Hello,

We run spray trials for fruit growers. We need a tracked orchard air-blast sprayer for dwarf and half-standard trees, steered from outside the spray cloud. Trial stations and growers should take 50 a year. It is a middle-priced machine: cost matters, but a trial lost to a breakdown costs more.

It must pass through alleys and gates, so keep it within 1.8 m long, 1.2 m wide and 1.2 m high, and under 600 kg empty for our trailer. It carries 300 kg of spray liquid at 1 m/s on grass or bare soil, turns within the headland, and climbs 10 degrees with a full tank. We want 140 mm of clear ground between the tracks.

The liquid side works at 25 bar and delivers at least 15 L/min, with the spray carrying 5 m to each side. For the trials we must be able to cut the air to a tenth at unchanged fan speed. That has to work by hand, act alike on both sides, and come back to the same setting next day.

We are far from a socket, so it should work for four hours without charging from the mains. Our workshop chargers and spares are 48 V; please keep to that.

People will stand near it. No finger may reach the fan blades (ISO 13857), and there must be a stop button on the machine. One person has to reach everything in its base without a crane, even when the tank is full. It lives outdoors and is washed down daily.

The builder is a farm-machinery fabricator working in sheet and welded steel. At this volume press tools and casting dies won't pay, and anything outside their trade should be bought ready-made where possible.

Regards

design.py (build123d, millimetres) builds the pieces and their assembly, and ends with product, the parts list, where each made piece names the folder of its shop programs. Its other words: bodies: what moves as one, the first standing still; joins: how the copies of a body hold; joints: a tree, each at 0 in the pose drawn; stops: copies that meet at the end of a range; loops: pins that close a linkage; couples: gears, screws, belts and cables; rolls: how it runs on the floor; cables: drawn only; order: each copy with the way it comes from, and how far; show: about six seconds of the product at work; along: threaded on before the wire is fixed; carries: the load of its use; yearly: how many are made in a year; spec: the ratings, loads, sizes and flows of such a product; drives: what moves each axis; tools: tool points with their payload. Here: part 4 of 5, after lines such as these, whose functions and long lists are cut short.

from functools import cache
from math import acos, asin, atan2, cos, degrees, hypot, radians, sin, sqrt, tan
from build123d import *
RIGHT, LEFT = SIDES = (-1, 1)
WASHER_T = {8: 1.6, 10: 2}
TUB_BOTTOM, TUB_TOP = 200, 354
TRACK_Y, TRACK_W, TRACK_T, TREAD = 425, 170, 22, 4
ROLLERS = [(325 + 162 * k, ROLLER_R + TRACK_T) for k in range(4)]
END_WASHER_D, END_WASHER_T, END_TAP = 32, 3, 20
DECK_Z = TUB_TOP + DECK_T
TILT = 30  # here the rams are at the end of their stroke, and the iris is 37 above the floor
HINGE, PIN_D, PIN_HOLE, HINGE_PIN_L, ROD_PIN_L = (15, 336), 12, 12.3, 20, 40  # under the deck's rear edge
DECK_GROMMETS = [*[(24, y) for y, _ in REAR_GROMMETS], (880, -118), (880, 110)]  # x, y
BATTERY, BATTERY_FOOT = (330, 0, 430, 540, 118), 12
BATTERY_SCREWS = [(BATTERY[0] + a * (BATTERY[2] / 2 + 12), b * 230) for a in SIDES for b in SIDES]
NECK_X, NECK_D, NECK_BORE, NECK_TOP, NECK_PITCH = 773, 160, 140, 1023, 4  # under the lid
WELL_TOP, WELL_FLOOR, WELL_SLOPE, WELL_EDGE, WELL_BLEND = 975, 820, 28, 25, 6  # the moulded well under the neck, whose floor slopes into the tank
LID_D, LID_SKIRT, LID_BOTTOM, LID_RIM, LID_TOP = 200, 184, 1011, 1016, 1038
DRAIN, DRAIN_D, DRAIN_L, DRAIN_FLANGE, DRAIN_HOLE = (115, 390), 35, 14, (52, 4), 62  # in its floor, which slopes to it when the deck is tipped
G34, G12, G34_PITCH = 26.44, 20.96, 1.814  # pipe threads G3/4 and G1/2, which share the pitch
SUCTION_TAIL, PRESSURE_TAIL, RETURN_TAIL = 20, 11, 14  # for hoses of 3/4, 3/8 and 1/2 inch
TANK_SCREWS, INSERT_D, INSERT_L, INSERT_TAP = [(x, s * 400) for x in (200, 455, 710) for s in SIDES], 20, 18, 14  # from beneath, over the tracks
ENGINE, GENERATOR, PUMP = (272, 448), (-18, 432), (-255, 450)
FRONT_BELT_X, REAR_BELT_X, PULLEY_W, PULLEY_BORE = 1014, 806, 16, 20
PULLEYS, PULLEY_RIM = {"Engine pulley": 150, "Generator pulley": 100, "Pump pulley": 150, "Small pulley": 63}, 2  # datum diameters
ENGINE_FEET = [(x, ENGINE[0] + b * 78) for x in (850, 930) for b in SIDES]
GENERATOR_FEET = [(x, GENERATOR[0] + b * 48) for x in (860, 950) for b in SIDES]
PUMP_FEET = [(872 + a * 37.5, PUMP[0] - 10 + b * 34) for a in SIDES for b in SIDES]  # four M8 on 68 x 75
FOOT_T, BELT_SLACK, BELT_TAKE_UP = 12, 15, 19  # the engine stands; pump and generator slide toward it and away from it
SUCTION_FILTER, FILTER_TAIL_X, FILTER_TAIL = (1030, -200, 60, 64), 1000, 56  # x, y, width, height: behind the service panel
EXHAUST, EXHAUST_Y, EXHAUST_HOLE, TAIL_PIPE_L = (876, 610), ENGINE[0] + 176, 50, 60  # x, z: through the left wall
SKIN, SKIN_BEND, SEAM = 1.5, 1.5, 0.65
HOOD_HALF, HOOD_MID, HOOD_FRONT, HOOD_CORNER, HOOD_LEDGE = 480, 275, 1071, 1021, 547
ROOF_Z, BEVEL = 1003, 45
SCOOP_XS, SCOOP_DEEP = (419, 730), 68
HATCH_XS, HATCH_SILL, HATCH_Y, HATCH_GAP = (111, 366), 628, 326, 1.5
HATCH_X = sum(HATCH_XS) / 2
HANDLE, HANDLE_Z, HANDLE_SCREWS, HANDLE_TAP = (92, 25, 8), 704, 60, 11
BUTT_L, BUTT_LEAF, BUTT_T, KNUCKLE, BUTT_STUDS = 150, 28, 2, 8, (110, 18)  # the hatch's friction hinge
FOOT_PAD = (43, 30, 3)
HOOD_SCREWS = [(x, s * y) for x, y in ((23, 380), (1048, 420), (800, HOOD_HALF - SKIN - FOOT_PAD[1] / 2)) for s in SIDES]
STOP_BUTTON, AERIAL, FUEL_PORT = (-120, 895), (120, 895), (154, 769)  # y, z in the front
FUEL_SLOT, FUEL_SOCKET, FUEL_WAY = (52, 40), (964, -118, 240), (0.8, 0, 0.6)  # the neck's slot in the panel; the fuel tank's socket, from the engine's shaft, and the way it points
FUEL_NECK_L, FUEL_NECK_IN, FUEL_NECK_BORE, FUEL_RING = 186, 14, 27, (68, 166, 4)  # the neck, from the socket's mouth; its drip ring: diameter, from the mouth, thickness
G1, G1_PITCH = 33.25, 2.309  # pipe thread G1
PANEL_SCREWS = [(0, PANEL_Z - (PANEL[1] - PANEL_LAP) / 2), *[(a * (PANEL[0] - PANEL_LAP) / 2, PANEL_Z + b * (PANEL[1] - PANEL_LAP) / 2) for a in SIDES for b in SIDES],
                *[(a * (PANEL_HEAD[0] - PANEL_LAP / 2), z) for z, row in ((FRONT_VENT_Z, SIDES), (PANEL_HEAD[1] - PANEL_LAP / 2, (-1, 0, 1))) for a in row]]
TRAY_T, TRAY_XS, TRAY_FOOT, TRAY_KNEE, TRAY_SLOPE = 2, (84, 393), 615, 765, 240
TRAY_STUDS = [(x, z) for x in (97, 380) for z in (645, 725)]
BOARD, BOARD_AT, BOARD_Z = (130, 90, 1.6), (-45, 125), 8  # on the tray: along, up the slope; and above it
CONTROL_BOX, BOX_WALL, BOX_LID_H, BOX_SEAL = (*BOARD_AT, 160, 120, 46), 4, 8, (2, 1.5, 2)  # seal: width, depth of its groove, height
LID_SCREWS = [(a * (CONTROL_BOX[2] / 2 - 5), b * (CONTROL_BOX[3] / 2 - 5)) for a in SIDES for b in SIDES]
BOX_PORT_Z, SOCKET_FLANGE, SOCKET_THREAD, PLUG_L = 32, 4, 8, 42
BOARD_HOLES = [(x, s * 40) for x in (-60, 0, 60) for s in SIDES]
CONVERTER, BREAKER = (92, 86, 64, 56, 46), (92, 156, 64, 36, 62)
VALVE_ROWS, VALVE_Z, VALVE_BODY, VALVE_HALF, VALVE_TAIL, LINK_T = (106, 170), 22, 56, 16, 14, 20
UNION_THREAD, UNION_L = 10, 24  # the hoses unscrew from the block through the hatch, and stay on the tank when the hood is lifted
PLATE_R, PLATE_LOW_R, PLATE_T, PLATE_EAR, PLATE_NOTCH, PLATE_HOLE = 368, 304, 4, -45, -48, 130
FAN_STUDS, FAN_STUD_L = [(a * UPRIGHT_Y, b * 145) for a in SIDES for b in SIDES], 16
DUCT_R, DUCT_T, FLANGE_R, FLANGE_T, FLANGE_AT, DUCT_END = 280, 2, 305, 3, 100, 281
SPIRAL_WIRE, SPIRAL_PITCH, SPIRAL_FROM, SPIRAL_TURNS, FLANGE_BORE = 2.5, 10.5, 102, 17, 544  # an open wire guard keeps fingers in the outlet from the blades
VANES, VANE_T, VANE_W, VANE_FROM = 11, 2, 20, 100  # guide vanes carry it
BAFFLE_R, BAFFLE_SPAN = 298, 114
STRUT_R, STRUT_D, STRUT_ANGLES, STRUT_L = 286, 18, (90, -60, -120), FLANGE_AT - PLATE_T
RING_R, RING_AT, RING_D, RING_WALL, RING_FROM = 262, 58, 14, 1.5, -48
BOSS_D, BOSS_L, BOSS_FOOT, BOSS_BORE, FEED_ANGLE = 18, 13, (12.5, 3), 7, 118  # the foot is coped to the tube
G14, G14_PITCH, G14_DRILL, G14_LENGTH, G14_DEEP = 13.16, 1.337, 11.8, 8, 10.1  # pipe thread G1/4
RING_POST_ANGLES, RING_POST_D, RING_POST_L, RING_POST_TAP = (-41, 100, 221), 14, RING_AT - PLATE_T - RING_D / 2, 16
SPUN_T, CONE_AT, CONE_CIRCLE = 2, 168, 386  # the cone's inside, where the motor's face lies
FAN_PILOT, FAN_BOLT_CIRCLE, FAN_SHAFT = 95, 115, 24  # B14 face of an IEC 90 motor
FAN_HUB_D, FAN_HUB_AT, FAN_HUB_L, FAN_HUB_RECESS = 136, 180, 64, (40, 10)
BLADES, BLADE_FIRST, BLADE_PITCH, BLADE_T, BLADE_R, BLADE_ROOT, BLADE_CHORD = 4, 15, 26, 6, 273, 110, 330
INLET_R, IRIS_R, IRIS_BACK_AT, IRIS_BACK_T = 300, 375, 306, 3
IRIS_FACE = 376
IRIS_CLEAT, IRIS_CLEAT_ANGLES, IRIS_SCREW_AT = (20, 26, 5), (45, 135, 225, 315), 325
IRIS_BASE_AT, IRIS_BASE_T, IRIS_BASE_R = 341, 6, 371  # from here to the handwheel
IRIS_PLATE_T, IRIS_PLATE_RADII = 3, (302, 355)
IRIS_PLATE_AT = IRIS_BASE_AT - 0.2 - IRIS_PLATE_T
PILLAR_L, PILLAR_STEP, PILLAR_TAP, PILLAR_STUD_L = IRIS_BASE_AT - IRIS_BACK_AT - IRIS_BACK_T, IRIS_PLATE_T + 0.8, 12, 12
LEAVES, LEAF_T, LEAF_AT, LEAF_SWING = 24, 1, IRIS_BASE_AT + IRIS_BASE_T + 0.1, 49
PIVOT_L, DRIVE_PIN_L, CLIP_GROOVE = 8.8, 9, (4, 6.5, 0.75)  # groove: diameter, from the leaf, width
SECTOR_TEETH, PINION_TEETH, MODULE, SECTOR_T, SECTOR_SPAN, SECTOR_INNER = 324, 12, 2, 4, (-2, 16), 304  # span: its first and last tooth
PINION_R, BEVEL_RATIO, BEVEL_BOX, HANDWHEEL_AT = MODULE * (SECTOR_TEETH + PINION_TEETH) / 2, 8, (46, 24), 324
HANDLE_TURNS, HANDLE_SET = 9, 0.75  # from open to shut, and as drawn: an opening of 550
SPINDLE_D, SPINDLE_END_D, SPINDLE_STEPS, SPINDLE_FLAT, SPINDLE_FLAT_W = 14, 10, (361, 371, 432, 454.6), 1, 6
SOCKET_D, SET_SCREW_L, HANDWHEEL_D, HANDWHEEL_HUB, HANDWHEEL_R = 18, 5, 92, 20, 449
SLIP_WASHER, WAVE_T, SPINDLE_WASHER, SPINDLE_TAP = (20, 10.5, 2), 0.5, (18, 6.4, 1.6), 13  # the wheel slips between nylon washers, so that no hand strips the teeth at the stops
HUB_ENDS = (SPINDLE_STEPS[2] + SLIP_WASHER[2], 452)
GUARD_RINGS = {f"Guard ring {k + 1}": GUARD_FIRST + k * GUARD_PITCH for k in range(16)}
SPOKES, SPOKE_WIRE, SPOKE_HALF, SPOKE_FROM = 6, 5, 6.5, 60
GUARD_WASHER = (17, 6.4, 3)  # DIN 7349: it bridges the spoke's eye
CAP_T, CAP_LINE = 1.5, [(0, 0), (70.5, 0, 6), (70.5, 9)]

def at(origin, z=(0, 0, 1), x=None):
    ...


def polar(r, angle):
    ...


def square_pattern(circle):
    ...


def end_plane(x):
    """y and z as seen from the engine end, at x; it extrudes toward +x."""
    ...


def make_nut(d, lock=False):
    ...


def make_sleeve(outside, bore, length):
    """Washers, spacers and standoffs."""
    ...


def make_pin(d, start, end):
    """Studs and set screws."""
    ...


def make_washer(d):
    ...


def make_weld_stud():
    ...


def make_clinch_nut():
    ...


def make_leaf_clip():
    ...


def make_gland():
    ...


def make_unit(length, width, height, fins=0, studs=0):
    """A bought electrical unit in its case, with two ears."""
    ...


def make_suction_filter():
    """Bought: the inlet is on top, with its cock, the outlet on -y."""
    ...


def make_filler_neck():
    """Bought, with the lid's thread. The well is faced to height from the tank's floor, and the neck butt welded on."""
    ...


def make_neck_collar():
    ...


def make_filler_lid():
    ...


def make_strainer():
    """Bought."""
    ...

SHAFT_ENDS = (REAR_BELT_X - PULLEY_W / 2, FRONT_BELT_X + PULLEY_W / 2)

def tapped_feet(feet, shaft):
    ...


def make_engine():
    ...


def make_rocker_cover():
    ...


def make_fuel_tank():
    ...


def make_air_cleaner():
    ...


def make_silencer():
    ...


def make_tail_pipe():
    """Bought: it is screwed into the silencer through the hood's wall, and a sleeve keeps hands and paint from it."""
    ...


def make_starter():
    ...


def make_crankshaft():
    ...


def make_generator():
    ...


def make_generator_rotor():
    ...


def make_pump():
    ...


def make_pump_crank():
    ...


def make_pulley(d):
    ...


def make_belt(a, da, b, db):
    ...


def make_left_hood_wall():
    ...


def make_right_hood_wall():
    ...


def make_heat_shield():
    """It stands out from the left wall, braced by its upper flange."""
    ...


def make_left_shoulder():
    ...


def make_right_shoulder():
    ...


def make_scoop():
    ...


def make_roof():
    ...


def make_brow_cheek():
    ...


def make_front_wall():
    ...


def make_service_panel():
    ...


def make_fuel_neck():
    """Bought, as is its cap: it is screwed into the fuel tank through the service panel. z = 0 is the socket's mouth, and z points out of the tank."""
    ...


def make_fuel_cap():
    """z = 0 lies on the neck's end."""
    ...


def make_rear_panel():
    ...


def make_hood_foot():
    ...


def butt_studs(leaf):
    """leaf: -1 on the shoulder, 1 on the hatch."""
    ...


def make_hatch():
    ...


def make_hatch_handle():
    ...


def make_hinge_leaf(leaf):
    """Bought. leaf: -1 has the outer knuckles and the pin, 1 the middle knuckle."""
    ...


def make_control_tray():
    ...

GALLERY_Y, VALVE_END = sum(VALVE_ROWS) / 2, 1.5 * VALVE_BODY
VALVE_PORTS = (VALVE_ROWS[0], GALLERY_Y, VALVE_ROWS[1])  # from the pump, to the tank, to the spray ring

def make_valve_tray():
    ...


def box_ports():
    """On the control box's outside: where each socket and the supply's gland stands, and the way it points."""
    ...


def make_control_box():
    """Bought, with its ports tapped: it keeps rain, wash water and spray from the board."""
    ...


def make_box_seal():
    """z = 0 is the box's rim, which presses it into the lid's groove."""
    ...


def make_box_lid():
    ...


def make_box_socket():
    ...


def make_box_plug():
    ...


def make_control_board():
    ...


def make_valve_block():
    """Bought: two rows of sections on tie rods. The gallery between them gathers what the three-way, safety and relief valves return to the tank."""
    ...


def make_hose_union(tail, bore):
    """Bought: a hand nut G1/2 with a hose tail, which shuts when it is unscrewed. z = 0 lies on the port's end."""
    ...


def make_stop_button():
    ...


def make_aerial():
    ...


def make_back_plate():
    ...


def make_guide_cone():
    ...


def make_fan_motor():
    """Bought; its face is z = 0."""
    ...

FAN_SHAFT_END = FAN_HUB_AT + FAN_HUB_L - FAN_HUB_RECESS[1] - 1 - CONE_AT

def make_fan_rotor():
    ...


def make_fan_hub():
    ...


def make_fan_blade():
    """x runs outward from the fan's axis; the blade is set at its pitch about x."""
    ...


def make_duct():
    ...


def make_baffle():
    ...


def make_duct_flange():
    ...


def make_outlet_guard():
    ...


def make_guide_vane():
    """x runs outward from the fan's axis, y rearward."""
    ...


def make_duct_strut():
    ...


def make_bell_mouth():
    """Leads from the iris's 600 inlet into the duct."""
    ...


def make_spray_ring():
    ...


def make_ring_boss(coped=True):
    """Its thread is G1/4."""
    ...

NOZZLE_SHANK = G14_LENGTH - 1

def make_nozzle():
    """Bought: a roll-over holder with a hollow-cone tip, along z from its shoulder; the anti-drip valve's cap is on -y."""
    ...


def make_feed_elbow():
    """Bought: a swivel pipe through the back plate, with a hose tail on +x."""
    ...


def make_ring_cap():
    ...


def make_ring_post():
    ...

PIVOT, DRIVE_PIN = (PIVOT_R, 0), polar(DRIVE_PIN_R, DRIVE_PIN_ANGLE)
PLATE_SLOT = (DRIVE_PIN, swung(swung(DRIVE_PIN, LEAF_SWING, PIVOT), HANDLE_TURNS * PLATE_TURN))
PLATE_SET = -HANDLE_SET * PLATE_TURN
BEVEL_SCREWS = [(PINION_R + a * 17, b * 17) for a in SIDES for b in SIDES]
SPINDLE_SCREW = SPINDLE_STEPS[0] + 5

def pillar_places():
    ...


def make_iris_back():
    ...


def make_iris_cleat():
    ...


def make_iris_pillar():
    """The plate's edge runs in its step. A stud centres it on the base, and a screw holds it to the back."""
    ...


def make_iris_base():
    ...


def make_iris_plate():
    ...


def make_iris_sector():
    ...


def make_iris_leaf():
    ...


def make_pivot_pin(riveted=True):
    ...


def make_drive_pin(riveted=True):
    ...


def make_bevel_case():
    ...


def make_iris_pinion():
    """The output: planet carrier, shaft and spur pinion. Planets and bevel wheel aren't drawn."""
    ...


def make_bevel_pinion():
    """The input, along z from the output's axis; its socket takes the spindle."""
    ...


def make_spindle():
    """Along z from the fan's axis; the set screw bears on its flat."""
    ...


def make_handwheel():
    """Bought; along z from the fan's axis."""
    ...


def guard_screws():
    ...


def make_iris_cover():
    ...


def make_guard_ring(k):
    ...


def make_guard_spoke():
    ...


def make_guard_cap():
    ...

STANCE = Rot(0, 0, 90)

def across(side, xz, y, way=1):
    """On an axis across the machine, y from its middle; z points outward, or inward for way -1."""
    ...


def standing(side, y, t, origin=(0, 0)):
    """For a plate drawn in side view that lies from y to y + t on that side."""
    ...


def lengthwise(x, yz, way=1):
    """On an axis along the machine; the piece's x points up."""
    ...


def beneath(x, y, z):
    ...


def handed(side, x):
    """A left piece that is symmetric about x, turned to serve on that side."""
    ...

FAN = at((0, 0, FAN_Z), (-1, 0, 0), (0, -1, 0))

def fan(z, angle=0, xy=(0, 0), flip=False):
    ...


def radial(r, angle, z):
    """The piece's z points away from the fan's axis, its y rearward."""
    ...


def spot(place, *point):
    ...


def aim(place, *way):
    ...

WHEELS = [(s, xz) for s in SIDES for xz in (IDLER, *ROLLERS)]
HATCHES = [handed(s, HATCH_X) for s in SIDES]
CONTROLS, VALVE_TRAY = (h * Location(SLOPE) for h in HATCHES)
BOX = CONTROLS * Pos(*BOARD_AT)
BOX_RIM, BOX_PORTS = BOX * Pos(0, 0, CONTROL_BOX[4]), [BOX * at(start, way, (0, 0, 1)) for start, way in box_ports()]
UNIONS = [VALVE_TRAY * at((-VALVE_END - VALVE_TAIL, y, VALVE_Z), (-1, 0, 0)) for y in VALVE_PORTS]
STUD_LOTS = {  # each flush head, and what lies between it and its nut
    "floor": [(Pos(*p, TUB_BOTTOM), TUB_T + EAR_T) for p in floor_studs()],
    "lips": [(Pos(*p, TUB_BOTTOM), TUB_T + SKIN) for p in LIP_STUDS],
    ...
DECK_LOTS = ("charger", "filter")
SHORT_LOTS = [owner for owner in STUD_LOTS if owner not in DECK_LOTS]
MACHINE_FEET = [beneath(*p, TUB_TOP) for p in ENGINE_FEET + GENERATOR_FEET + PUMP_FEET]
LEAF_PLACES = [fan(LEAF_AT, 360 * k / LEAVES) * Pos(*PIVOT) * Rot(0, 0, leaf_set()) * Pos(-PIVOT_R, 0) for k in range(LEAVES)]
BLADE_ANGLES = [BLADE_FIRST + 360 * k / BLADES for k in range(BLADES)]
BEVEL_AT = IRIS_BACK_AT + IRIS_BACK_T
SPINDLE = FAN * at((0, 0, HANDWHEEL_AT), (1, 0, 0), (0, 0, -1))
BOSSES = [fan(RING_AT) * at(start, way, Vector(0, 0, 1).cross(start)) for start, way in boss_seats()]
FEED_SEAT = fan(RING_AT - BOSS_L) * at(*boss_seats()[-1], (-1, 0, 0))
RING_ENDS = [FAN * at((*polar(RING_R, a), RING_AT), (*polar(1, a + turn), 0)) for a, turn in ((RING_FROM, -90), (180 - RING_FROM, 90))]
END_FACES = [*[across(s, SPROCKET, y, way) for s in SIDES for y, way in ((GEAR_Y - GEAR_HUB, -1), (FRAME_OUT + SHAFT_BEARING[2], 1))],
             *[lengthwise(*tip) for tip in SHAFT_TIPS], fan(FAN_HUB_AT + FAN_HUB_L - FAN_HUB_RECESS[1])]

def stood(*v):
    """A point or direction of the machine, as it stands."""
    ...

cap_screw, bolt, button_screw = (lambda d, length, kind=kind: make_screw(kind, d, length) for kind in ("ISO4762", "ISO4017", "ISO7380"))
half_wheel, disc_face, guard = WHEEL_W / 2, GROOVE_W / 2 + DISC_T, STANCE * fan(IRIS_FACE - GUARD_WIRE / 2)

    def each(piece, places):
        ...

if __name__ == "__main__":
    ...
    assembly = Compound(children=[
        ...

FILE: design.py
        STANCE * Pos(*SUCTION_FILTER[:2], DECK_Z) * make_suction_filter(),  # Suction filter-1
        STANCE * Pos(NECK_X, 0, WELL_TOP) * make_filler_neck(),  # Filler neck-1
        STANCE * Pos(NECK_X, 0, ROOF_Z - SKIN) * make_neck_collar(),  # Neck collar-1
        STANCE * Pos(NECK_X, 0, NECK_TOP) * make_strainer(),  # Strainer-1
        STANCE * Pos(NECK_X, 0, 0) * make_filler_lid(),  # Filler lid-1
        STANCE * Pos(0, *ENGINE) * make_engine(),  # Engine-1
        STANCE * Pos(0, *ENGINE) * make_rocker_cover(),  # Rocker cover-1
        STANCE * Pos(0, *ENGINE) * make_fuel_tank(),  # Fuel tank-1
        STANCE * Pos(0, *ENGINE) * make_air_cleaner(),  # Air cleaner-1
        STANCE * Pos(0, *ENGINE) * make_silencer(),  # Silencer-1
        STANCE * across(LEFT, EXHAUST, EXHAUST_Y) * make_tail_pipe(),  # Tail pipe-1
        STANCE * Pos(0, *ENGINE) * make_starter(),  # Starter-1
        STANCE * Pos(0, *ENGINE) * make_crankshaft(),  # Crankshaft-1
        STANCE * Pos(0, *GENERATOR) * make_generator(),  # Generator-1
        STANCE * Pos(0, *GENERATOR) * make_generator_rotor(),  # Generator rotor-1
        STANCE * Pos(0, *PUMP) * make_pump(),  # Pump-1
        STANCE * Pos(0, *PUMP) * make_pump_crank(),  # Pump crank-1
        STANCE * lengthwise(FRONT_BELT_X, ENGINE) * make_pulley(PULLEYS["Engine pulley"]),  # Engine pulley-1
        STANCE * lengthwise(FRONT_BELT_X, GENERATOR) * make_pulley(PULLEYS["Generator pulley"]),  # Generator pulley-1
        STANCE * lengthwise(REAR_BELT_X, PUMP) * make_pulley(PULLEYS["Pump pulley"]),  # Pump pulley-1
        STANCE * lengthwise(REAR_BELT_X, ENGINE) * make_pulley(PULLEYS["Small pulley"]),  # Small pulley-1
        STANCE * Location(end_plane(FRONT_BELT_X)) * make_belt(GENERATOR, PULLEYS["Generator pulley"], ENGINE, PULLEYS["Engine pulley"]),  # Generator belt-1
        STANCE * Location(end_plane(REAR_BELT_X)) * make_belt(ENGINE, PULLEYS["Small pulley"], PUMP, PULLEYS["Pump pulley"]),  # Pump belt-1
        *each(make_washer(8), MACHINE_FEET),  # Foot washer
        *each(cap_screw(8, 18), [foot * Pos(0, 0, WASHER_T[8]) for foot in MACHINE_FEET]),  # Foot screw
        STANCE * make_right_hood_wall(),  # Right hood wall-1
        STANCE * make_left_hood_wall(),  # Left hood wall-1
        STANCE * make_heat_shield(),  # Heat shield-1
        STANCE * make_right_shoulder(),  # Right shoulder-1
        STANCE * make_left_shoulder(),  # Left shoulder-1
        *each(make_scoop(), [handed(s, sum(SCOOP_XS) / 2) for s in SIDES]),  # Scoop
        STANCE * make_roof(),  # Roof-1

        *each(make_brow_cheek(), [standing(s, HOOD_MID, SKIN) for s in SIDES]),  # Brow cheek
        STANCE * make_front_wall(),  # Front wall-1
        STANCE * Location(end_plane(HOOD_FRONT)) * make_service_panel(),  # Service panel-1
        *each(make_clinch_nut(), [lengthwise(HOOD_FRONT - SKIN, p, -1) for p in PANEL_SCREWS]),  # Panel nut
        *each(button_screw(6, 8), [lengthwise(HOOD_FRONT + SKIN, p) for p in PANEL_SCREWS]),  # Panel screw
        STANCE * Pos(0, *ENGINE) * at(FUEL_SOCKET, FUEL_WAY) * make_fuel_neck(),  # Fuel neck-1
        STANCE * Pos(0, *ENGINE) * at(FUEL_SOCKET, FUEL_WAY) * Pos(0, 0, FUEL_NECK_L) * make_fuel_cap(),  # Fuel cap-1
        STANCE * make_rear_panel(),  # Rear panel-1
        *each(make_hood_foot(), [Pos(*p, DECK_Z) for p in HOOD_SCREWS]),  # Hood foot
        *each(make_clinch_nut(), [Pos(*p, DECK_Z + FOOT_PAD[2]) for p in HOOD_SCREWS]),  # Hood nut
        *each(button_screw(6, 16), [beneath(*p, TUB_TOP) for p in HOOD_SCREWS]),  # Hood screw
        *each(make_hatch(), HATCHES),  # Hatch
        *each(make_hatch_handle(), [h * Pos(HATCH_X, HOOD_HALF, HANDLE_Z) for h in HATCHES]),  # Hatch handle
        *each(button_screw(4, 8), [h * across(1, (HATCH_X + a * HANDLE_SCREWS / 2, HANDLE_Z), HOOD_HALF - SKIN, -1) for h in HATCHES for a in SIDES]),  # Handle screw
        *each(make_hinge_leaf(-1), [h * Pos(HATCH_X, HATCH_Y, ROOF_Z) for h in HATCHES]),  # Fixed hinge leaf
        *each(make_hinge_leaf(1), [h * Pos(HATCH_X, HATCH_Y, ROOF_Z) for h in HATCHES]),  # Moving hinge leaf
        *each(make_pin(4, 0, 10), [h * beneath(*p, ROOF_Z) for h in HATCHES for leaf in SIDES for p in butt_studs(leaf)]),  # Hinge stud
        *each(make_nut(4, True), [h * beneath(*p, ROOF_Z - SKIN - BUTT_T) for h in HATCHES for leaf in SIDES for p in butt_studs(leaf)]),  # Hinge nut
        STANCE * HATCHES[0] * make_control_tray(),  # Control tray-1
        STANCE * HATCHES[1] * make_valve_tray(),  # Valve tray-1
        *each(make_pin(5, 0, 12), [across(s, p, HOOD_HALF, -1) for s in SIDES for p in TRAY_STUDS]),  # Tray stud
        *each(make_nut(5, True), [across(s, p, HOOD_HALF - SKIN - TRAY_T, -1) for s in SIDES for p in TRAY_STUDS]),  # Tray nut
        STANCE * BOX * make_control_box(),  # Control box-1
        STANCE * BOX_RIM * make_box_lid(),  # Box lid-1
        STANCE * BOX_RIM * make_box_seal(),  # Box seal-1
        *each(cap_screw(4, 16), [BOX_RIM * Pos(*p, BOX_LID_H) for p in LID_SCREWS]),  # Box screw
        *each(make_box_socket(), BOX_PORTS[:-1]),  # Box socket
        *each(make_box_plug(), [port * Pos(0, 0, SOCKET_FLANGE) for port in BOX_PORTS[:-1]]),  # Box plug
        STANCE * BOX_PORTS[-1] * make_gland(),  # Box gland-1
        STANCE * BOX * Pos(0, 0, BOARD_Z) * make_control_board(),  # Control board-1
        *each(button_screw(3, 6), [BOX * Pos(*p, BOARD_Z + BOARD[2]) for p in BOARD_HOLES]),  # Board screw
        STANCE * CONTROLS * Pos(*CONVERTER[:2]) * make_unit(*CONVERTER[2:], fins=5),  # Converter-1
        STANCE * CONTROLS * Pos(*BREAKER[:2]) * make_unit(*BREAKER[2:], studs=1),  # Breaker-1
        STANCE * VALVE_TRAY * make_valve_block(),  # Valve block-1
        *each(make_hose_union(PRESSURE_TAIL, 8), UNIONS[::2]),  # Pressure union
        STANCE * UNIONS[1] * make_hose_union(RETURN_TAIL, 10),  # Return union-1
        STANCE * lengthwise(HOOD_FRONT, STOP_BUTTON) * make_stop_button(),  # Stop button-1
        STANCE * lengthwise(HOOD_FRONT - SKIN, STOP_BUTTON, -1) * make_sleeve(30, 22, 6),  # Stop button nut-1
        STANCE * lengthwise(HOOD_FRONT, AERIAL) * make_aerial(),  # Aerial-1
        STANCE * lengthwise(HOOD_FRONT - SKIN, AERIAL, -1) * make_sleeve(24, 16, 5),  # Aerial nut-1
        STANCE * fan(0) * make_back_plate(),  # Back plate-1
        *each(make_weld_stud(), [fan(-SKIN, 0, p) for p in FAN_STUDS]),  # Fan unit stud
        *each(make_nut(8, True), [fan(PLATE_T, 0, p) for p in FAN_STUDS]),  # Fan unit nut
        STANCE * fan(CONE_AT, flip=True) * make_guide_cone(),  # Guide cone-1
        STANCE * fan(CONE_AT) * make_fan_motor(),  # Fan motor-1
        STANCE * fan(CONE_AT) * make_fan_rotor(),  # Fan rotor-1
        *each(cap_screw(8, 12), [fan(CONE_AT + SPUN_T, 0, p) for p in square_pattern(FAN_BOLT_CIRCLE)]),  # Fan motor screw
        STANCE * fan(FAN_HUB_AT) * make_fan_hub(),  # Fan hub-1
        *each(make_fan_blade(), [fan(FAN_HUB_AT + FAN_HUB_L / 2 - 3, a) * Rot(BLADE_PITCH, 0, 0) for a in BLADE_ANGLES]),  # Fan blade
        STANCE * fan(RING_AT) * make_spray_ring(),  # Spray ring-1
        *each(make_ring_boss(), BOSSES),  # Ring boss
        *each(make_nozzle(), [boss * Pos(0, 0, BOSS_L) for boss in BOSSES[:-1]]),  # Nozzle
        STANCE * FEED_SEAT * make_feed_elbow(),  # Feed elbow-1
        *each(make_ring_cap(), RING_ENDS),  # Ring cap
        *each(make_ring_post(), [fan(PLATE_T, a, polar(RING_R, a)) for a in RING_POST_ANGLES]),  # Ring post
        *each(cap_screw(6, 16), [fan(0, 0, polar(RING_R, a), True) for a in RING_POST_ANGLES]),  # Post screw
        STANCE * fan(FLANGE_AT) * make_duct_flange(),  # Duct flange-1
        STANCE * fan(FLANGE_AT + FLANGE_T + SPIRAL_WIRE / 2) * make_outlet_guard(),  # Outlet guard-1
        *each(make_guide_vane(), [fan(FLANGE_AT + FLANGE_T + SPIRAL_WIRE, 360 * k / VANES + 2) * Rot(90, 0, 0) for k in range(VANES)]),  # Guide vane
        STANCE * fan(FLANGE_AT + FLANGE_T, -90) * make_duct(),  # Duct-1
        STANCE * fan(PLATE_T + 0.5, -90 - BAFFLE_SPAN / 2) * make_baffle(),  # Baffle-1
        *each(make_duct_strut(), [fan(PLATE_T, 0, polar(STRUT_R, a)) for a in STRUT_ANGLES]),  # Duct strut
        *each(cap_screw(8, 20), [fan(0, 0, polar(STRUT_R, a), True) for a in STRUT_ANGLES]),  # Strut screw
        STANCE * fan(DUCT_END + SPUN_T) * make_bell_mouth(),  # Bell mouth-1
        STANCE * fan(IRIS_BACK_AT) * make_iris_back(),  # Iris back-1
        *each(make_iris_cleat(), [radial(IRIS_R - SPUN_T - 0.15 - IRIS_CLEAT[2], a, BEVEL_AT) for a in IRIS_CLEAT_ANGLES]),  # Iris cleat
        *each(make_iris_pillar(), [fan(BEVEL_AT, 0, p) for p in pillar_places()]),  # Iris pillar
        *each(make_pin(5, -PILLAR_STUD_L, 0), [fan(IRIS_BASE_AT + IRIS_BASE_T - 0.5 - PILLAR_STUD_L, 0, p, True) for p in pillar_places()]),  # Pillar stud
        *each(cap_screw(5, 12), [fan(IRIS_BACK_AT, 0, p, True) for p in pillar_places()]),  # Pillar screw
        STANCE * fan(IRIS_BASE_AT) * make_iris_base(),  # Iris base-1
        STANCE * fan(IRIS_PLATE_AT, PLATE_SET) * make_iris_plate(),  # Iris plate-1
        STANCE * fan(IRIS_PLATE_AT - SECTOR_T, PLATE_SET) * make_iris_sector(),  # Iris sector-1
        *each(make_iris_leaf(), LEAF_PLACES),  # Iris leaf
        *each(make_pivot_pin(), [leaf * Pos(*PIVOT) for leaf in LEAF_PLACES]),  # Pivot pin
        *each(make_drive_pin(), [leaf * Pos(*DRIVE_PIN) for leaf in LEAF_PLACES]),  # Drive pin
        *each(make_leaf_clip(), [leaf * Pos(*PIVOT, -CLIP_GROOVE[1] - 0.725) * Rot(0, 0, 180) for leaf in LEAF_PLACES]),  # Leaf clip
        STANCE * fan(BEVEL_AT, 0, (PINION_R, 0)) * make_bevel_case(),  # Bevel case-1
        STANCE * fan(BEVEL_AT, 180 / PINION_TEETH - PLATE_SET * SECTOR_TEETH / PINION_TEETH, (PINION_R, 0)) * make_iris_pinion(),  # Iris pinion-1
        STANCE * SPINDLE * Pos(0, 0, PINION_R) * make_bevel_pinion(),  # Bevel pinion-1
        *each(cap_screw(4, 10), [fan(IRIS_BACK_AT, 0, p, True) for p in BEVEL_SCREWS]),  # Bevel screw
        STANCE * SPINDLE * make_spindle(),  # Spindle-1
        STANCE * SPINDLE * make_handwheel(),  # Handwheel-1
        STANCE * SPINDLE * at((SPINDLE_END_D / 2 - SPINDLE_FLAT + SET_SCREW_L, 0, SPINDLE_SCREW), (1, 0, 0)) * make_pin(4, -SET_SCREW_L, 0),  # Spindle set screw-1
        *each(make_sleeve(*SLIP_WASHER), [SPINDLE * Pos(0, 0, z) for z in (SPINDLE_STEPS[2], HUB_ENDS[1])]),  # Slip washer
        STANCE * SPINDLE * Pos(0, 0, HUB_ENDS[1] + SLIP_WASHER[2]) * make_sleeve(*SLIP_WASHER[:2], WAVE_T),  # Wave washer-1
        STANCE * SPINDLE * Pos(0, 0, SPINDLE_STEPS[3]) * make_sleeve(*SPINDLE_WASHER),  # Spindle washer-1
        STANCE * SPINDLE * Pos(0, 0, SPINDLE_STEPS[3] + SPINDLE_WASHER[2]) * button_screw(6, 10),  # Spindle screw-1
        STANCE * fan(IRIS_FACE - SPUN_T, flip=True) * make_iris_cover(),  # Iris cover-1
        *each(button_screw(5, 8), [radial(IRIS_R, a, IRIS_SCREW_AT) for a in IRIS_CLEAT_ANGLES]),  # Rim screw
        *each(make_clinch_nut(), [fan(IRIS_FACE - SPUN_T, 0, p, True) for p in guard_screws()]),  # Guard nut
        guard * make_guard_ring(1),  # Guard ring 1-1
        guard * make_guard_ring(2),  # Guard ring 2-1
        guard * make_guard_ring(3),  # Guard ring 3-1
        guard * make_guard_ring(4),  # Guard ring 4-1
        guard * make_guard_ring(5),  # Guard ring 5-1
        guard * make_guard_ring(6),  # Guard ring 6-1
        guard * make_guard_ring(7),  # Guard ring 7-1
        guard * make_guard_ring(8),  # Guard ring 8-1
        guard * make_guard_ring(9),  # Guard ring 9-1
        guard * make_guard_ring(10),  # Guard ring 10-1
        guard * make_guard_ring(11),  # Guard ring 11-1
        guard * make_guard_ring(12),  # Guard ring 12-1
        guard * make_guard_ring(13),  # Guard ring 13-1
        guard * make_guard_ring(14),  # Guard ring 14-1
        guard * make_guard_ring(15),  # Guard ring 15-1
        guard * make_guard_ring(16),  # Guard ring 16-1
        *each(make_guard_spoke(), [fan(IRIS_FACE + SPOKE_WIRE / 2, 360 * k / SPOKES) for k in range(SPOKES)]),  # Guard spoke
        STANCE * fan(IRIS_FACE + SPOKE_WIRE + CAP_LINE[-1][1], flip=True) * make_guard_cap(),  # Guard cap-1
        *each(make_sleeve(*GUARD_WASHER), [fan(IRIS_FACE + SPOKE_WIRE, 0, p) for p in guard_screws()]),  # Guard washer
        *each(button_screw(6, 16), [fan(IRIS_FACE + SPOKE_WIRE + GUARD_WASHER[2], 0, p) for p in guard_screws()]),  # Guard screw
    ])


# ======== pieces
ORANGE, WHITE, GREEN, BLACK, ZINC, STAINLESS = "#f5a00f paint", "white paint", "#12d812 paint", "black paint", "zinc steel", "stainless steel"
S235, DC01, C45, V2A, ALU, ALU_SHEET = "mild steel S235", "steel DC01", "steel C45", "stainless steel 304", "aluminium 6061-T6", "aluminium 5052-H32"
MADE = [
    (S235, ORANGE, ["Tub floor", "Right tub side", "Left tub side", "Cross beam", "Hinge lug", "Hinge block", "Rod lug", "Tapped rod lug", "Inner plate", "Abutment", "Middle box", "Front box", "Frame gusset", "Frame pad",
                    "Deck", "Deck rib", "Cross rib", "Front rib", "Middle rib", "Tail rib", "Head lug", "Jack lug", "Upright", "Hood foot"]),
    (DC01, ORANGE, ["Right hood wall", "Left hood wall", "Right shoulder", "Left shoulder", "Scoop", "Roof", "Brow cheek", "Front wall", "Service panel", "Rear panel", "Control tray", "Valve tray", "Heat shield"]),
    (ALU_SHEET, ORANGE, ["Hatch"]),
    (S235, BLACK, ["Outer plate"]),
    (S235, ZINC, ["Idler disc", "Sprocket disc", "Sprocket packer", "Yoke arm", "Yoke back"]),
    ("wear steel 450 HB", BLACK, ["Sprocket plate"]),
    (C45, ZINC, ["Roller", "Idler hub", "Wheel axle", "Axle spacer", "Sprocket hub", "Sprocket shaft", "Shaft spacer", "Bearing housing", "Centring ring"]),
    (S235, "#8f3d17 paint", ["Track cover", "Cover post"]),
    (S235, "#e2620e paint", ["Cover hoop"]),
    (ALU_SHEET, "#0fb0f5 paint", ["Receiver cover"]),
    ("HDPE", "#fafa0a plastic", ["Tank"]),
    (ALU, BLACK, ["Hatch handle"]),
    ("FR4", "green", ["Control board"]),
    (S235, "#1fe878 paint", ["Back plate"]),
    (DC01, "#1fe878 paint", ["Guide cone"]),
    (DC01, GREEN, ["Duct", "Duct flange", "Guide vane"]),
    (S235, GREEN, ["Outlet guard"]),
    (DC01, "#1f5a38 paint", ["Baffle"]),
    (S235, WHITE, ["Duct strut", "Iris cleat", *GUARD_RINGS, "Guard spoke"]),
    (DC01, WHITE, ["Bell mouth", "Iris back", "Guard cap"]),
    (ALU_SHEET, WHITE, ["Iris cover"]),
    (ALU, WHITE, ["Fan hub"]),
    (ALU_SHEET, "#f5f00a paint", ["Fan blade"]),
    ("stainless steel 316", "#1414e0 paint", ["Spray ring", "Ring boss", "Ring post"]),
    (ALU, "aluminium", ["Iris base"]),
    (S235, ZINC, ["Iris plate", "Iris sector"]),
    (V2A, STAINLESS, ["Iris leaf", "Pivot pin", "Drive pin", "Spindle"]),
    ("brass C360", "brass", ["Iris pillar"]),
]
STANDARD = {
    "Idler bolt": "ISO4762 M8x75", "Idler nut": "ISO7040 M8", "Wheel bearing inner": "BEARING 6204", "Wheel bearing outer": "BEARING 6204", "Axle washer": "ISO7089 M10", "Axle screw": "ISO4762 M10x20",
    "Tension bolt": "ISO4017 M16x150", "Tension nut": "ISO4032 M16", "Reducer screw": "ISO4762 M10x30", "Reducer nut": "ISO7040 M10", "Sprocket bolt": "ISO4762 M10x80", "Sprocket nut": "ISO7040 M10",
    "Shaft bearing inner": "BEARING 6205", "Shaft bearing outer": "BEARING 6205", "Housing screw": "ISO4017 M8x30", "End screw": "ISO4017 M8x16", "Cover screw": "ISO4762 M8x20",
    "Battery screw": "ISO4762 M8x16", "Tank screw": "ISO4017 M8x20", "Unit stud": "STUD M5x16", "Deck stud": "STUD M5x20", "Unit nut": "ISO7040 M5", "Foot washer": "ISO7089 M8", "Foot screw": "ISO4762 M8x18",
    "Hood nut": "CLINCH M6", "Hood screw": "ISO7380 M6x16", "Panel nut": "CLINCH M6", "Panel screw": "ISO7380 M6x8",
    "Handle screw": "ISO7380 M4x8", "Hinge stud": "STUD M4x10", "Hinge nut": "ISO10511 M4", "Tray stud": "STUD M5x12", "Tray nut": "ISO7040 M5", "Board screw": "ISO7380 M3x6",
    "Fan unit nut": "ISO7040 M8", "Fan motor screw": "ISO4762 M8x12", "Post screw": "ISO4762 M6x16",
    "Strut screw": "ISO4762 M8x20", "Pillar screw": "ISO4762 M5x12", "Pillar stud": "ISO4026 M5x12", "Leaf clip": "DIN6799 4", "Bevel screw": "ISO4762 M4x10", "Spindle set screw": "ISO4026 M4x5", "Rim screw": "ISO7380 M5x8",
    "Guard nut": "CLINCH M6", "Guard screw": "ISO7380 M6x16", "Slip washer": "NYLON M10", "Wave washer": "DIN137 M10", "Spindle screw": "ISO7380 M6x10",
    "Frame screw": "ISO4762 M10x25", "Jack screw": "ISO4017 M8x60", "Jack nut": "ISO4032 M8", "Box screw": "ISO4762 M4x16", "Box gland": "GLAND M12",
}  # The bearings are sealed on both sides (2RS). Screws without a lock nut go in with medium threadlocker, pipe threads with sealant.
COARSE = {4: 0.7, 5: 0.8, 6: 1, 8: 1.25, 10: 1.5}


def thread(d, start, way, length, male=False, pitch=None):
    return {"male": male, "d": d, "pitch": pitch or COARSE[d], "from": list(start), "to": [a + length * b for a, b in zip(start, way)]}


def bought(name, grams, finish, material="steel", threads=()):
    return {"bought": name, "grams": grams, "finish": finish, "material": material, **({"threads": list(threads)} if threads else {})}


def feet_threads(feet, shaft):
    return [thread(8, p, (0, 0, 1), FOOT_T) for p in tapped_feet(feet, shaft)]


GEARMOTOR = "brushless motor 48 V 1500 W at 3000 r/min, 3400 at most, with brake, Hall sensors and NMRV063 worm gearbox 40:1"
LIFTING_ROD = "hydraulic cylinder 20/14 x 140, 320 bar, with pilot-operated lock valve"
BOX_COVER = "clear lid of the IP66 box, with its foamed seal"
DIESEL = "air-cooled diesel engine 3.3 kW with 48 V starter and its relay, throttle servo, fuel solenoid, slanting G1 filler socket and shielded silencer"
ALTERNATOR, PLUNGER_PUMP = "permanent-magnet generator 48 V 2500 W", "three-plunger spray pump 25 L/min 25 bar with built-in bypass valve"
FAN_MOTOR = "brushless motor 48 V 1500 W 1500 r/min with Hall sensors, B14 face"
VALVE_BLOCK = "sectional spray valve block 40 bar: three-way valve with gauge, filter, safety valve 30 bar, motorised relief and control valves 12 V 12 W, flow and pressure sensors with open-collector pulses"
BEVEL_UNIT, TORQUE_HINGE = "two-stage bevel and planetary gearbox 8:1, 6 N m, with drag brake and pinion m2 z12", "stainless torque hinge 150, 4 N m"
STOP_SWITCH, PUCK = "emergency stop button 22 mm, two NC contacts 12 V 6 A", "puck aerial 2.4 GHz M16"
GEAR_COLOURS = {"Right": "light grey paint", "Left": "#7cd8e0 paint"}
REAR_TAP, FRONT_TAP = thread(8, (SHAFT_ENDS[0] + 1, 0, 0), (1, 0, 0), END_TAP), thread(8, (SHAFT_ENDS[1] - 1, 0, 0), (-1, 0, 0), END_TAP)
PIPE_SHANK = thread(G14, (0, 0, 0), (0, 0, -1), NOZZLE_SHANK, True, G14_PITCH)
BOUGHT = {
    "Track": bought("rubber track 170 x 72 x 35 with steel cords and inner drive lugs", 13000, "#2e2d2b rubber", "rubber NR"),
    **{f"{Hand} {part}": bought(GEARMOTOR, grams, colour, "aluminium") for Hand, colour in GEAR_COLOURS.items() for part, grams in (("reducer", 4600), ("track motor", 9500))},
    "Worm wheel": bought(GEARMOTOR, 2000, "bronze", "phosphor bronze"),
    "Track rotor": bought(GEARMOTOR, 4500, "steel"),
    "Key": bought("parallel key DIN 6885 A 8 x 7 x 70", 30, "steel"),
    "End washer": bought("shaft end washer 8.4 x 32 x 3", 18, ZINC),
    "Housing washer": bought("large washer ISO 7093, 8.4 x 24 x 2", 6, ZINC),
    "Right lifting rod": bought(LIFTING_ROD, 650, "#55e670 paint"),
    "Left lifting rod": bought(LIFTING_ROD, 650, WHITE),
    "Ram": bought(LIFTING_ROD, 350, "chrome"),
    "Lift pump": bought("reversible micro hydraulic power pack 48 V 160 W, 0.2 L/min at 255 bar, with relief valve 320 bar and hand drive", 2400, "aluminium", "aluminium"),
    "Rod pin": bought("ultra-low-head shoulder screw 12 x 40, M10", 46, ZINC, threads=[thread(10, (0, 0, -ROD_PIN_L), (0, 0, -1), 10, True)]),
    "Hinge pin": bought("low-head shoulder screw 12 x 20, M10", 37, ZINC, threads=[thread(10, (0, 0, -HINGE_PIN_L), (0, 0, -1), 10, True)]),
    "Grommet": bought("rubber grommet 30 x 36 for 4 mm plate", 4, "black rubber", "rubber EPDM"),
    "Deck grommet": bought("rubber grommet 30 x 36 for 6 mm plate", 5, "black rubber", "rubber EPDM"),
    "Battery": bought("LiFePO4 battery 48 V 100 Ah, 250 A for a minute, with BMS protection, thermistor and fused sockets for charging (60 A) and control (10 A)", 40000, "#6e6e6e paint",
                      threads=[thread(8, (x - BATTERY[0], y, 0), (0, 0, 1), BATTERY_FOOT) for x, y in BATTERY_SCREWS]),
    "Motor driver": bought("brushless motor driver 48 V 80 A with Hall input and brake output", 600, "aluminium", "aluminium"),
    "Receiver": bought("radio receiver 2.4 GHz 5 V 1 W in a sealed case with signal terminals, in a set with its two-stick hand transmitter", 90, "black plastic", "ABS"),
    "Contactor": bought("DC contactor 48 V 250 A with precharge resistor, coil 12 V 6 W", 430, "black plastic", "PA6-GF30"),
    "Main fuse": bought("fuse holder with fuse 58 V 225 A", 110, "black plastic", "PA6-GF30"),
    "Bus block": bought("two-pole distribution block 48 V 250 A with branch fuses", 220, "red plastic", "PA6-GF30"),
    "Lift driver": bought("reversing DC motor driver 48 V 8 A", 130, "aluminium", "aluminium"),
    "Charge regulator": bought("rectifier and charge regulator 48 V 35 A", 800, "aluminium", "aluminium"),
    "Converter": bought("potted DC-DC converter 48 V to 12 V 10 A, IP67", 290, "aluminium", "aluminium"),
    "Breaker": bought("two-pole DC circuit breaker 48 V 6 A, sealed IP67", 160, "light grey plastic", "PA6-GF30"),
    "Control box": bought("die-cast box 160 x 120 x 54, IP66, with flanges, board bosses and seven M12 ports", 420, "light grey paint", "aluminium",
                          [*[thread(3, (*p, BOARD_Z), (0, 0, -1), 6, pitch=0.5) for p in BOARD_HOLES], *[thread(4, (*p, CONTROL_BOX[4]), (0, 0, -1), 12) for p in LID_SCREWS],
                           *[thread(12, start, way, -BOX_WALL, pitch=1.5) for start, way in box_ports()]]),
    "Box lid": bought(BOX_COVER, 75, "clear", "PC"),  # the board's lamp shows through it
    "Box seal": bought(BOX_COVER, 1, "black rubber", "EPDM foam"),
    "Box socket": bought("keyed panel connector M12, IP67, with leads to the board's plug", 14, "nickel", "brass",
                         [thread(12, (0, 0, 0), (0, 0, -1), BOX_WALL, True, 1.5), thread(12, (0, 0, SOCKET_FLANGE), (0, 0, 1), SOCKET_THREAD, True, 1)]),
    "Box plug": bought("keyed cable connector M12, IP67", 12, "black plastic", "PA6", [thread(12, (0, 0, 0), (0, 0, 1), SOCKET_THREAD + 1, pitch=1)]),
    "Tank insert": bought("knurled blind mould-in insert M8, 20 x 18", 42, "brass", "brass", [thread(8, (0, 0, 0), (0, 0, 1), INSERT_TAP)]),
    "Tank washer": bought("thick washer DIN 7349, 8.4 x 21 x 4", 9, ZINC),
    "Tank outlet": bought("spin-weld hose elbow 3/4 inch with dip tube", 95, "black plastic", "HDPE"),
    "Return elbow": bought("spin-weld hose elbow 1/2 inch with dip tube and jet agitator", 95, "black plastic", "HDPE"),
    "Drain socket": bought("flanged spin-weld socket G3/4", 10, "black plastic", "HDPE", [thread(G34, (0, 0, 0), (0, 0, 1), DRAIN_L, pitch=G34_PITCH)]),
    "Drain valve": bought("self-closing angle drain valve G3/4 with O-ring and swivel hose coupling", 30, "black plastic", "PP", [thread(G34, (0, 0, 0), (0, 0, 1), DRAIN_L - 1, True, G34_PITCH)]),
    "Filler neck": bought("weld-on tank neck 160 x 4", 210, "black plastic", "HDPE", [thread(NECK_D, (0, 0, NECK_TOP - WELL_TOP), (0, 0, -1), NECK_TOP - LID_BOTTOM + 2, True, NECK_PITCH)]),
    "Neck collar": bought("rubber grommet 160 x 172 for 1.5 mm sheet", 30, "black rubber", "rubber EPDM"),
    "Strainer": bought("filler strainer basket 160 x 120, mesh 1 mm", 80, "white plastic", "PP"),
    "Suction filter": bought("suction filter 3/4 inch, 50 mesh, with shut-off cock", 220, "black plastic", "PP"),
    "Filler lid": bought("vented tank lid 160 x 4 with gasket", 190, "#e81c1c plastic", "PP", [thread(NECK_D, (0, 0, LID_BOTTOM), (0, 0, 1), NECK_TOP - LID_BOTTOM, pitch=NECK_PITCH)]),
    "Engine": bought(DIESEL, 15500, "#0a82be paint", "aluminium", feet_threads(ENGINE_FEET, ENGINE)),
    "Rocker cover": bought(DIESEL, 900, "dark grey paint", "aluminium"),
    "Fuel tank": bought(DIESEL, 900, "#f02828 paint", threads=[thread(G1, FUEL_SOCKET, FUEL_WAY, -18, pitch=G1_PITCH)]),
    "Air cleaner": bought(DIESEL, 500, "dark grey paint"),
    "Silencer": bought(DIESEL, 1500, BLACK, threads=[thread(G34, (EXHAUST[0], EXHAUST_Y - ENGINE[0], EXHAUST[1] - ENGINE[1]), (0, -1, 0), 16, pitch=G34_PITCH)]),
    "Tail pipe": bought("exhaust tail pipe G3/4 with guard sleeve", 150, STAINLESS, V2A, [thread(G34, (0, 0, 0), (0, 0, -1), 12, True, G34_PITCH)]),
    "Starter": bought(DIESEL, 2000, ZINC),
    "Crankshaft": bought(DIESEL, 4500, "steel", threads=[REAR_TAP, FRONT_TAP]),
    "Generator": bought(ALTERNATOR, 8000, "#2a8cd2 paint", "aluminium", feet_threads(GENERATOR_FEET, GENERATOR)),
    "Generator rotor": bought(ALTERNATOR, 3500, "steel", threads=[FRONT_TAP]),
    "Pump": bought(PLUNGER_PUMP, 6800, "aluminium", "aluminium", feet_threads(PUMP_FEET, PUMP)),
    "Pump crank": bought(PLUNGER_PUMP, 600, "steel", threads=[REAR_TAP]),
    **{name: bought(f"V-pulley SPZ {d}, bore 20 with keyway", round(d * 1.7), "aluminium", "aluminium") for name, d in PULLEYS.items()},
    "Generator belt": bought("V-belt XPZ 975", 70, "black rubber", "rubber CR"),
    "Pump belt": bought("V-belt XPZ 1387", 100, "black rubber", "rubber CR"),
    "Fixed hinge leaf": bought(TORQUE_HINGE, 100, STAINLESS, V2A),
    "Moving hinge leaf": bought(TORQUE_HINGE, 75, STAINLESS, V2A),
    "Valve block": bought(VALVE_BLOCK, 4200, "brass", "brass", [thread(G12, (-VALVE_END, y, VALVE_Z), (-1, 0, 0), VALVE_TAIL, True, G34_PITCH) for y in VALVE_PORTS]),
    **{name: bought(f"self-sealing screw coupling G1/2, 40 bar, with {size} inch hose tail", 60, "brass", "brass", [thread(G12, (0, 0, -UNION_THREAD), (0, 0, 1), UNION_THREAD, pitch=G34_PITCH)])
       for name, size in (("Pressure union", "3/8"), ("Return union", "1/2"))},
    "Fuel neck": bought("stainless pipe nipple G1 x 200 with rubber drip ring", 480, STAINLESS, V2A,
                        [thread(G1, (0, 0, 0), (0, 0, -1), FUEL_NECK_IN, True, G1_PITCH), thread(G1, (0, 0, FUEL_NECK_L), (0, 0, -1), 15, True, G1_PITCH)]),
    "Fuel cap": bought("vented filler cap G1", 23, "black plastic", "PA6", [thread(G1, (0, 0, -12), (0, 0, 1), 12, pitch=G1_PITCH)]),
    "Fan unit stud": bought("weld stud ISO 13918 M8 x 16", 6, "steel", threads=[thread(8, (0, 0, FAN_STUD_L), (0, 0, -1), FAN_STUD_L - 1, True)]),
    "Guard washer": bought("thick washer DIN 7349, 6.4 x 17 x 3", 5, ZINC),
    "Stop button": bought(STOP_SWITCH, 50, "red plastic", "PA6", [thread(22, (0, 0, 0), (0, 0, -1), 16, True, 1.5)]),
    "Stop button nut": bought("ring nut M22 x 1.5", 3, "black plastic", "PA6", [thread(22, (0, 0, 0), (0, 0, 1), 6, pitch=1.5)]),
    "Aerial": bought(PUCK, 40, "black plastic", "ASA", [thread(16, (0, 0, 0), (0, 0, -1), 12, True, 1.5)]),
    "Aerial nut": bought("ring nut M16 x 1.5", 2, "black plastic", "PA6", [thread(16, (0, 0, 0), (0, 0, 1), 5, pitch=1.5)]),
    "Fan motor": bought(FAN_MOTOR, 6500, "dark grey paint", "aluminium", [thread(8, (*p, 0), (0, 0, -1), 14) for p in square_pattern(FAN_BOLT_CIRCLE)]),
    "Fan rotor": bought(FAN_MOTOR, 3200, "steel", threads=[thread(8, (0, 0, FAN_SHAFT_END), (0, 0, -1), END_TAP)]),
    "Nozzle": bought("anti-drip roll-over spray nozzle G1/4 with seal ring, 1.5 L/min", 110, "#b4500f paint", "brass", [PIPE_SHANK]),
    "Feed elbow": bought("long swivel elbow G1/4 with seal ring and 3/8 inch hose tail", 105, "brass", "brass", [PIPE_SHANK]),
    "Ring cap": bought("compression end cap for 14 tube", 22, "brass", "brass"),
    "Bevel case": bought(BEVEL_UNIT, 95, "aluminium", "aluminium", [thread(4, (x - PINION_R, y, 0), (0, 0, 1), 8) for x, y in BEVEL_SCREWS]),
    "Iris pinion": bought(BEVEL_UNIT, 55, "steel"),
    "Bevel pinion": bought(BEVEL_UNIT, 25, "steel", threads=[thread(4, (SOCKET_D / 2, 0, SPINDLE_SCREW - PINION_R), (-1, 0, 0), (SOCKET_D - SPINDLE_END_D) / 2)]),
    "Handwheel": bought("three-spoke handwheel 92, plain bore 10", 65, "aluminium", "aluminium"),
    "Spindle washer": bought("large washer ISO 7093, 6.4 x 18 x 1.6", 3, STAINLESS, V2A),
}
PIECES = {name: {"folder": name.lower().replace(" ", "_"), "material": material, "finish": finish} for material, finish, names in MADE for name in names}
PIECES.update({name: {"bought": what} for name, what in STANDARD.items()} | BOUGHT)
PIECES["Pivot pin"]["set"] = PIECES["Drive pin"]["set"] = True
PIECES["Hinge stud"]["finish"] = PIECES["Tray stud"]["finish"] = ORANGE  # their flush heads are coated with the hood


# ======== bodies, joins and joints
def some(name, count, lot=0):
    """The copies of one lot, where each lot has count of them."""
    return [f"{name}-{lot * count + k + 1}" for k in range(count)]


def nth(name, k):
    return f"{name}-{k + 1}"


def single(*names):
    return [f"{name}-1" for name in names]


def by_owner(name, owners):
    """The copies of a stud or its nut, for each of these lots."""
    copies = [owner for owner in owners for _ in STUD_LOTS[owner]]
    return {owner: [nth(name, k) for k, o in enumerate(copies) if o == owner] for owner in owners}


HANDS = ("right", "left")
WHEEL_BODIES = [f"{hand} {wheel}" for hand in HANDS for wheel in ("idler", *(f"roller {k + 1}" for k in range(len(ROLLERS))))]
WHEEL_HUBS = [hub for k in (0, 1) for hub in (nth("Idler hub", k), *some("Roller", len(ROLLERS), k))]
PER_SIDE = len(WHEELS) // 2
ENGINE_PARTS = single("Engine", "Rocker cover", "Fuel tank", "Air cleaner", "Silencer", "Starter")
DECK_RINGS = some("Deck grommet", len(DECK_GROMMETS))
STUDS, NUTS = by_owner("Unit stud", SHORT_LOTS) | by_owner("Deck stud", DECK_LOTS), by_owner("Unit nut", STUD_LOTS)
SHAFT_END = [[nth("End washer", k), nth("End screw", k)] for k in range(len(END_FACES))]

BODIES = {"chassis": single("Tub floor")}

BODIES["deck"] = [
    *single("Deck", "Cross rib", "Charge regulator", "Tank", "Tank outlet", "Return elbow", "Drain socket", "Drain valve", "Filler neck", "Strainer", "Generator", "Pump", "Generator belt", "Pump belt", "Right hood wall", "Left hood wall", "Right shoulder",
            "Left shoulder", "Roof", "Front wall", "Service panel", "Fuel neck", "Fuel cap", "Rear panel", "Control tray", "Valve tray", "Valve block", "Control board", "Converter", "Breaker", "Stop button", "Stop button nut", "Aerial", "Aerial nut", "Back plate",
            "Guide cone", "Fan motor", "Spray ring", "Feed elbow", "Duct flange", "Duct", "Baffle", "Bell mouth", "Iris back", "Iris base", "Bevel case", "Iris cover", *GUARD_RINGS, "Guard cap",
            "Outlet guard", "Suction filter", "Neck collar", "Tail pipe", "Heat shield", "Control box", "Box lid", "Box seal", "Box gland", "Return union"),
    *ENGINE_PARTS, *DECK_RINGS, "Rod pin-2", "Rod pin-4", *[c for name in ("Hinge stud", "Hinge nut") for lot in (0, 2) for c in some(name, 2, lot)],
    *[c for owner in ("charger", "filter", "controls", "valves", "cone") for c in STUDS[owner] + NUTS[owner]],
    *[c for name, count in {"Deck rib": 2, "Front rib": 2, "Middle rib": 2, "Tail rib": 2, "Head lug": 2, "Upright": 2, "Tank insert": 6, "Tank washer": 6, "Tank screw": 6, "Foot washer": 12, "Foot screw": 12,
                            "Scoop": 2, "Brow cheek": 2, "Hood foot": 6, "Hood nut": 6, "Hood screw": 6, "Panel nut": len(PANEL_SCREWS), "Panel screw": len(PANEL_SCREWS),
                            "Jack lug": 2, "Jack screw": 2, "Jack nut": 2, "Box screw": 4, "Box socket": 6, "Box plug": 6, "Pressure union": 2, "Guide vane": VANES, "Pillar stud": 6,
                            "Fixed hinge leaf": 2, "Tray stud": 8, "Tray nut": 8, "Board screw": 6, "Fan unit stud": 4, "Fan unit nut": 4,
                            "Fan motor screw": 4, "Nozzle": 12, "Ring cap": 2, "Ring post": 3, "Ring boss": 13, "Post screw": 3, "Duct strut": 3, "Strut screw": 3, "Iris cleat": 4, "Iris pillar": 6,
                            "Pillar screw": 6, "Bevel screw": 4, "Rim screw": 4, "Guard nut": 6, "Guard spoke": 6, "Guard washer": 6, "Guard screw": 6}.items() for c in some(name, count)]]
BODIES |= {body: [hub, *some("Wheel bearing outer", 2, w)] for w, (body, hub) in enumerate(zip(WHEEL_BODIES, WHEEL_HUBS))}
BODIES |= {"crankshaft": [*single("Crankshaft", "Engine pulley", "Small pulley"), *SHAFT_END[4], *SHAFT_END[7]], "generator rotor": [*single("Generator rotor", "Generator pulley"), *SHAFT_END[5]],
           "pump crank": [*single("Pump crank", "Pump pulley"), *SHAFT_END[6]], "impeller": [*single("Fan rotor", "Fan hub"), *some("Fan blade", BLADES), *SHAFT_END[8]], "lid": single("Filler lid"),
           "spindle": [*single("Spindle", "Bevel pinion", "Spindle set screw", "Wave washer", "Spindle washer", "Spindle screw"), *some("Slip washer", 2)], "handwheel": single("Handwheel"),
           "iris pinion": single("Iris pinion"), "iris plate": single("Iris plate", "Iris sector")}
BODIES |= {f"leaf {k + 1}": [nth(name, k) for name in ("Iris leaf", "Pivot pin", "Drive pin", "Leaf clip")] for k in range(LEAVES)}


def joint(name, on, place, axis, moves=None, **more):
    """A hinge, unless another type is named."""
    return {"name": name, "type": "hinge", "on": on, "moves": moves or name, "at": stood(*place), "axis": stood(*axis), **more}


def joined(how, piece, *others):
    return [[other, piece, how] for other in others]


ACROSS, REARWARD, FORWARD, UP, DOWN = (0, 1, 0), (-1, 0, 0), (1, 0, 0), (0, 0, 1), (0, 0, -1)
HANDLE_RANGE = [-360 * HANDLE_SET, 360 * (HANDLE_TURNS - HANDLE_SET)]
JOINTS = [
    joint("deck", "chassis", (HINGE[0], 0, HINGE[1]), (0, -1, 0), range=[0, TILT]),
    joint("engine", "deck", (FRONT_BELT_X, *ENGINE), FORWARD, "crankshaft"),
    joint("generator", "deck", (FRONT_BELT_X, *GENERATOR), FORWARD, "generator rotor"),
    joint("pump", "deck", (REAR_BELT_X, *PUMP), FORWARD, "pump crank"),
    joint("fan", "deck", spot(FAN, 0, 0, CONE_AT), REARWARD, "impeller"),
    # Nine turns shut the iris. Its leaves then leave a hole of 26 in the middle, behind the guard's cap
    joint("iris", "deck", spot(SPINDLE, 0, 0, SPINDLE_STEPS[0]), (0, -1, 0), "spindle", range=HANDLE_RANGE, holds_by=single("Bevel case", "Bevel pinion")),
    joint("slip", "spindle", spot(SPINDLE, 0, 0, HANDWHEEL_R), (0, -1, 0), "handwheel", holds_by=["Slip washer-2", "Handwheel-1"]),
    joint("iris pinion", "deck", spot(FAN, PINION_R, 0, HANDWHEEL_AT), REARWARD),
    joint("iris plate", "deck", spot(FAN, 0, 0, IRIS_PLATE_AT), REARWARD),
    *[joint(f"leaf {k + 1}", "deck", spot(leaf, *PIVOT, -IRIS_BASE_T / 2), REARWARD) for k, leaf in enumerate(LEAF_PLACES)],
    joint("lid", "deck", (NECK_X, 0, NECK_TOP), UP, type="screw", pitch=NECK_PITCH, range=[0, 1620], comes_out=True),
    # The idlers' 56 of travel, and the pump's and generator's in their slots, are set with a spanner and clamped: they aren't listed as slides
    *[joint(body, "chassis", (xz[0], s * TRACK_Y, xz[1]), ACROSS) for body, (s, xz) in zip(WHEEL_BODIES, WHEELS)],
]
COUPLES = [
    {"follows": "generator", "drive": "engine", "between": single("Generator pulley", "Engine pulley"), "belt": "Generator belt-1"},
    {"follows": "pump", "drive": "engine", "between": single("Pump pulley", "Small pulley"), "belt": "Pump belt-1"},
    {"follows": "iris pinion", "drive": "iris", "ratio": 1 / BEVEL_RATIO, "between": single("Iris pinion", "Bevel pinion"), "unit": True},
    {"follows": "iris plate", "drive": "iris pinion", "ratio": -PINION_TEETH / SECTOR_TEETH, "between": single("Iris sector", "Iris pinion")},
]
SLOT_WAY = (PLATE_SLOT[1][0] - PLATE_SLOT[0][0], PLATE_SLOT[1][1] - PLATE_SLOT[0][1], 0)
LOOPS = [{"between": ["iris plate", f"leaf {k + 1}"], "type": "slot", "at": spot(STANCE * leaf, *DRIVE_PIN, IRIS_PLATE_AT + IRIS_PLATE_T / 2 - LEAF_AT), "axis": stood(*REARWARD),
          "along": aim(STANCE * fan(0, PLATE_SET + 360 * k / LEAVES), *SLOT_WAY)} for k, leaf in enumerate(LEAF_PLACES)]
STOPS = [{"joint": "iris", "at": end, "between": single("Drive pin", "Iris base")} for end in HANDLE_RANGE]
DRIVES = [{"joint": "fan", "by": single("Fan motor", "Fan rotor"), "rated": 9.5, "peak": 19, "speed": 9000},
          {"joint": "engine", "by": single("Engine", "Crankshaft"), "rated": 10.5, "peak": 11.5, "speed": 18000}]
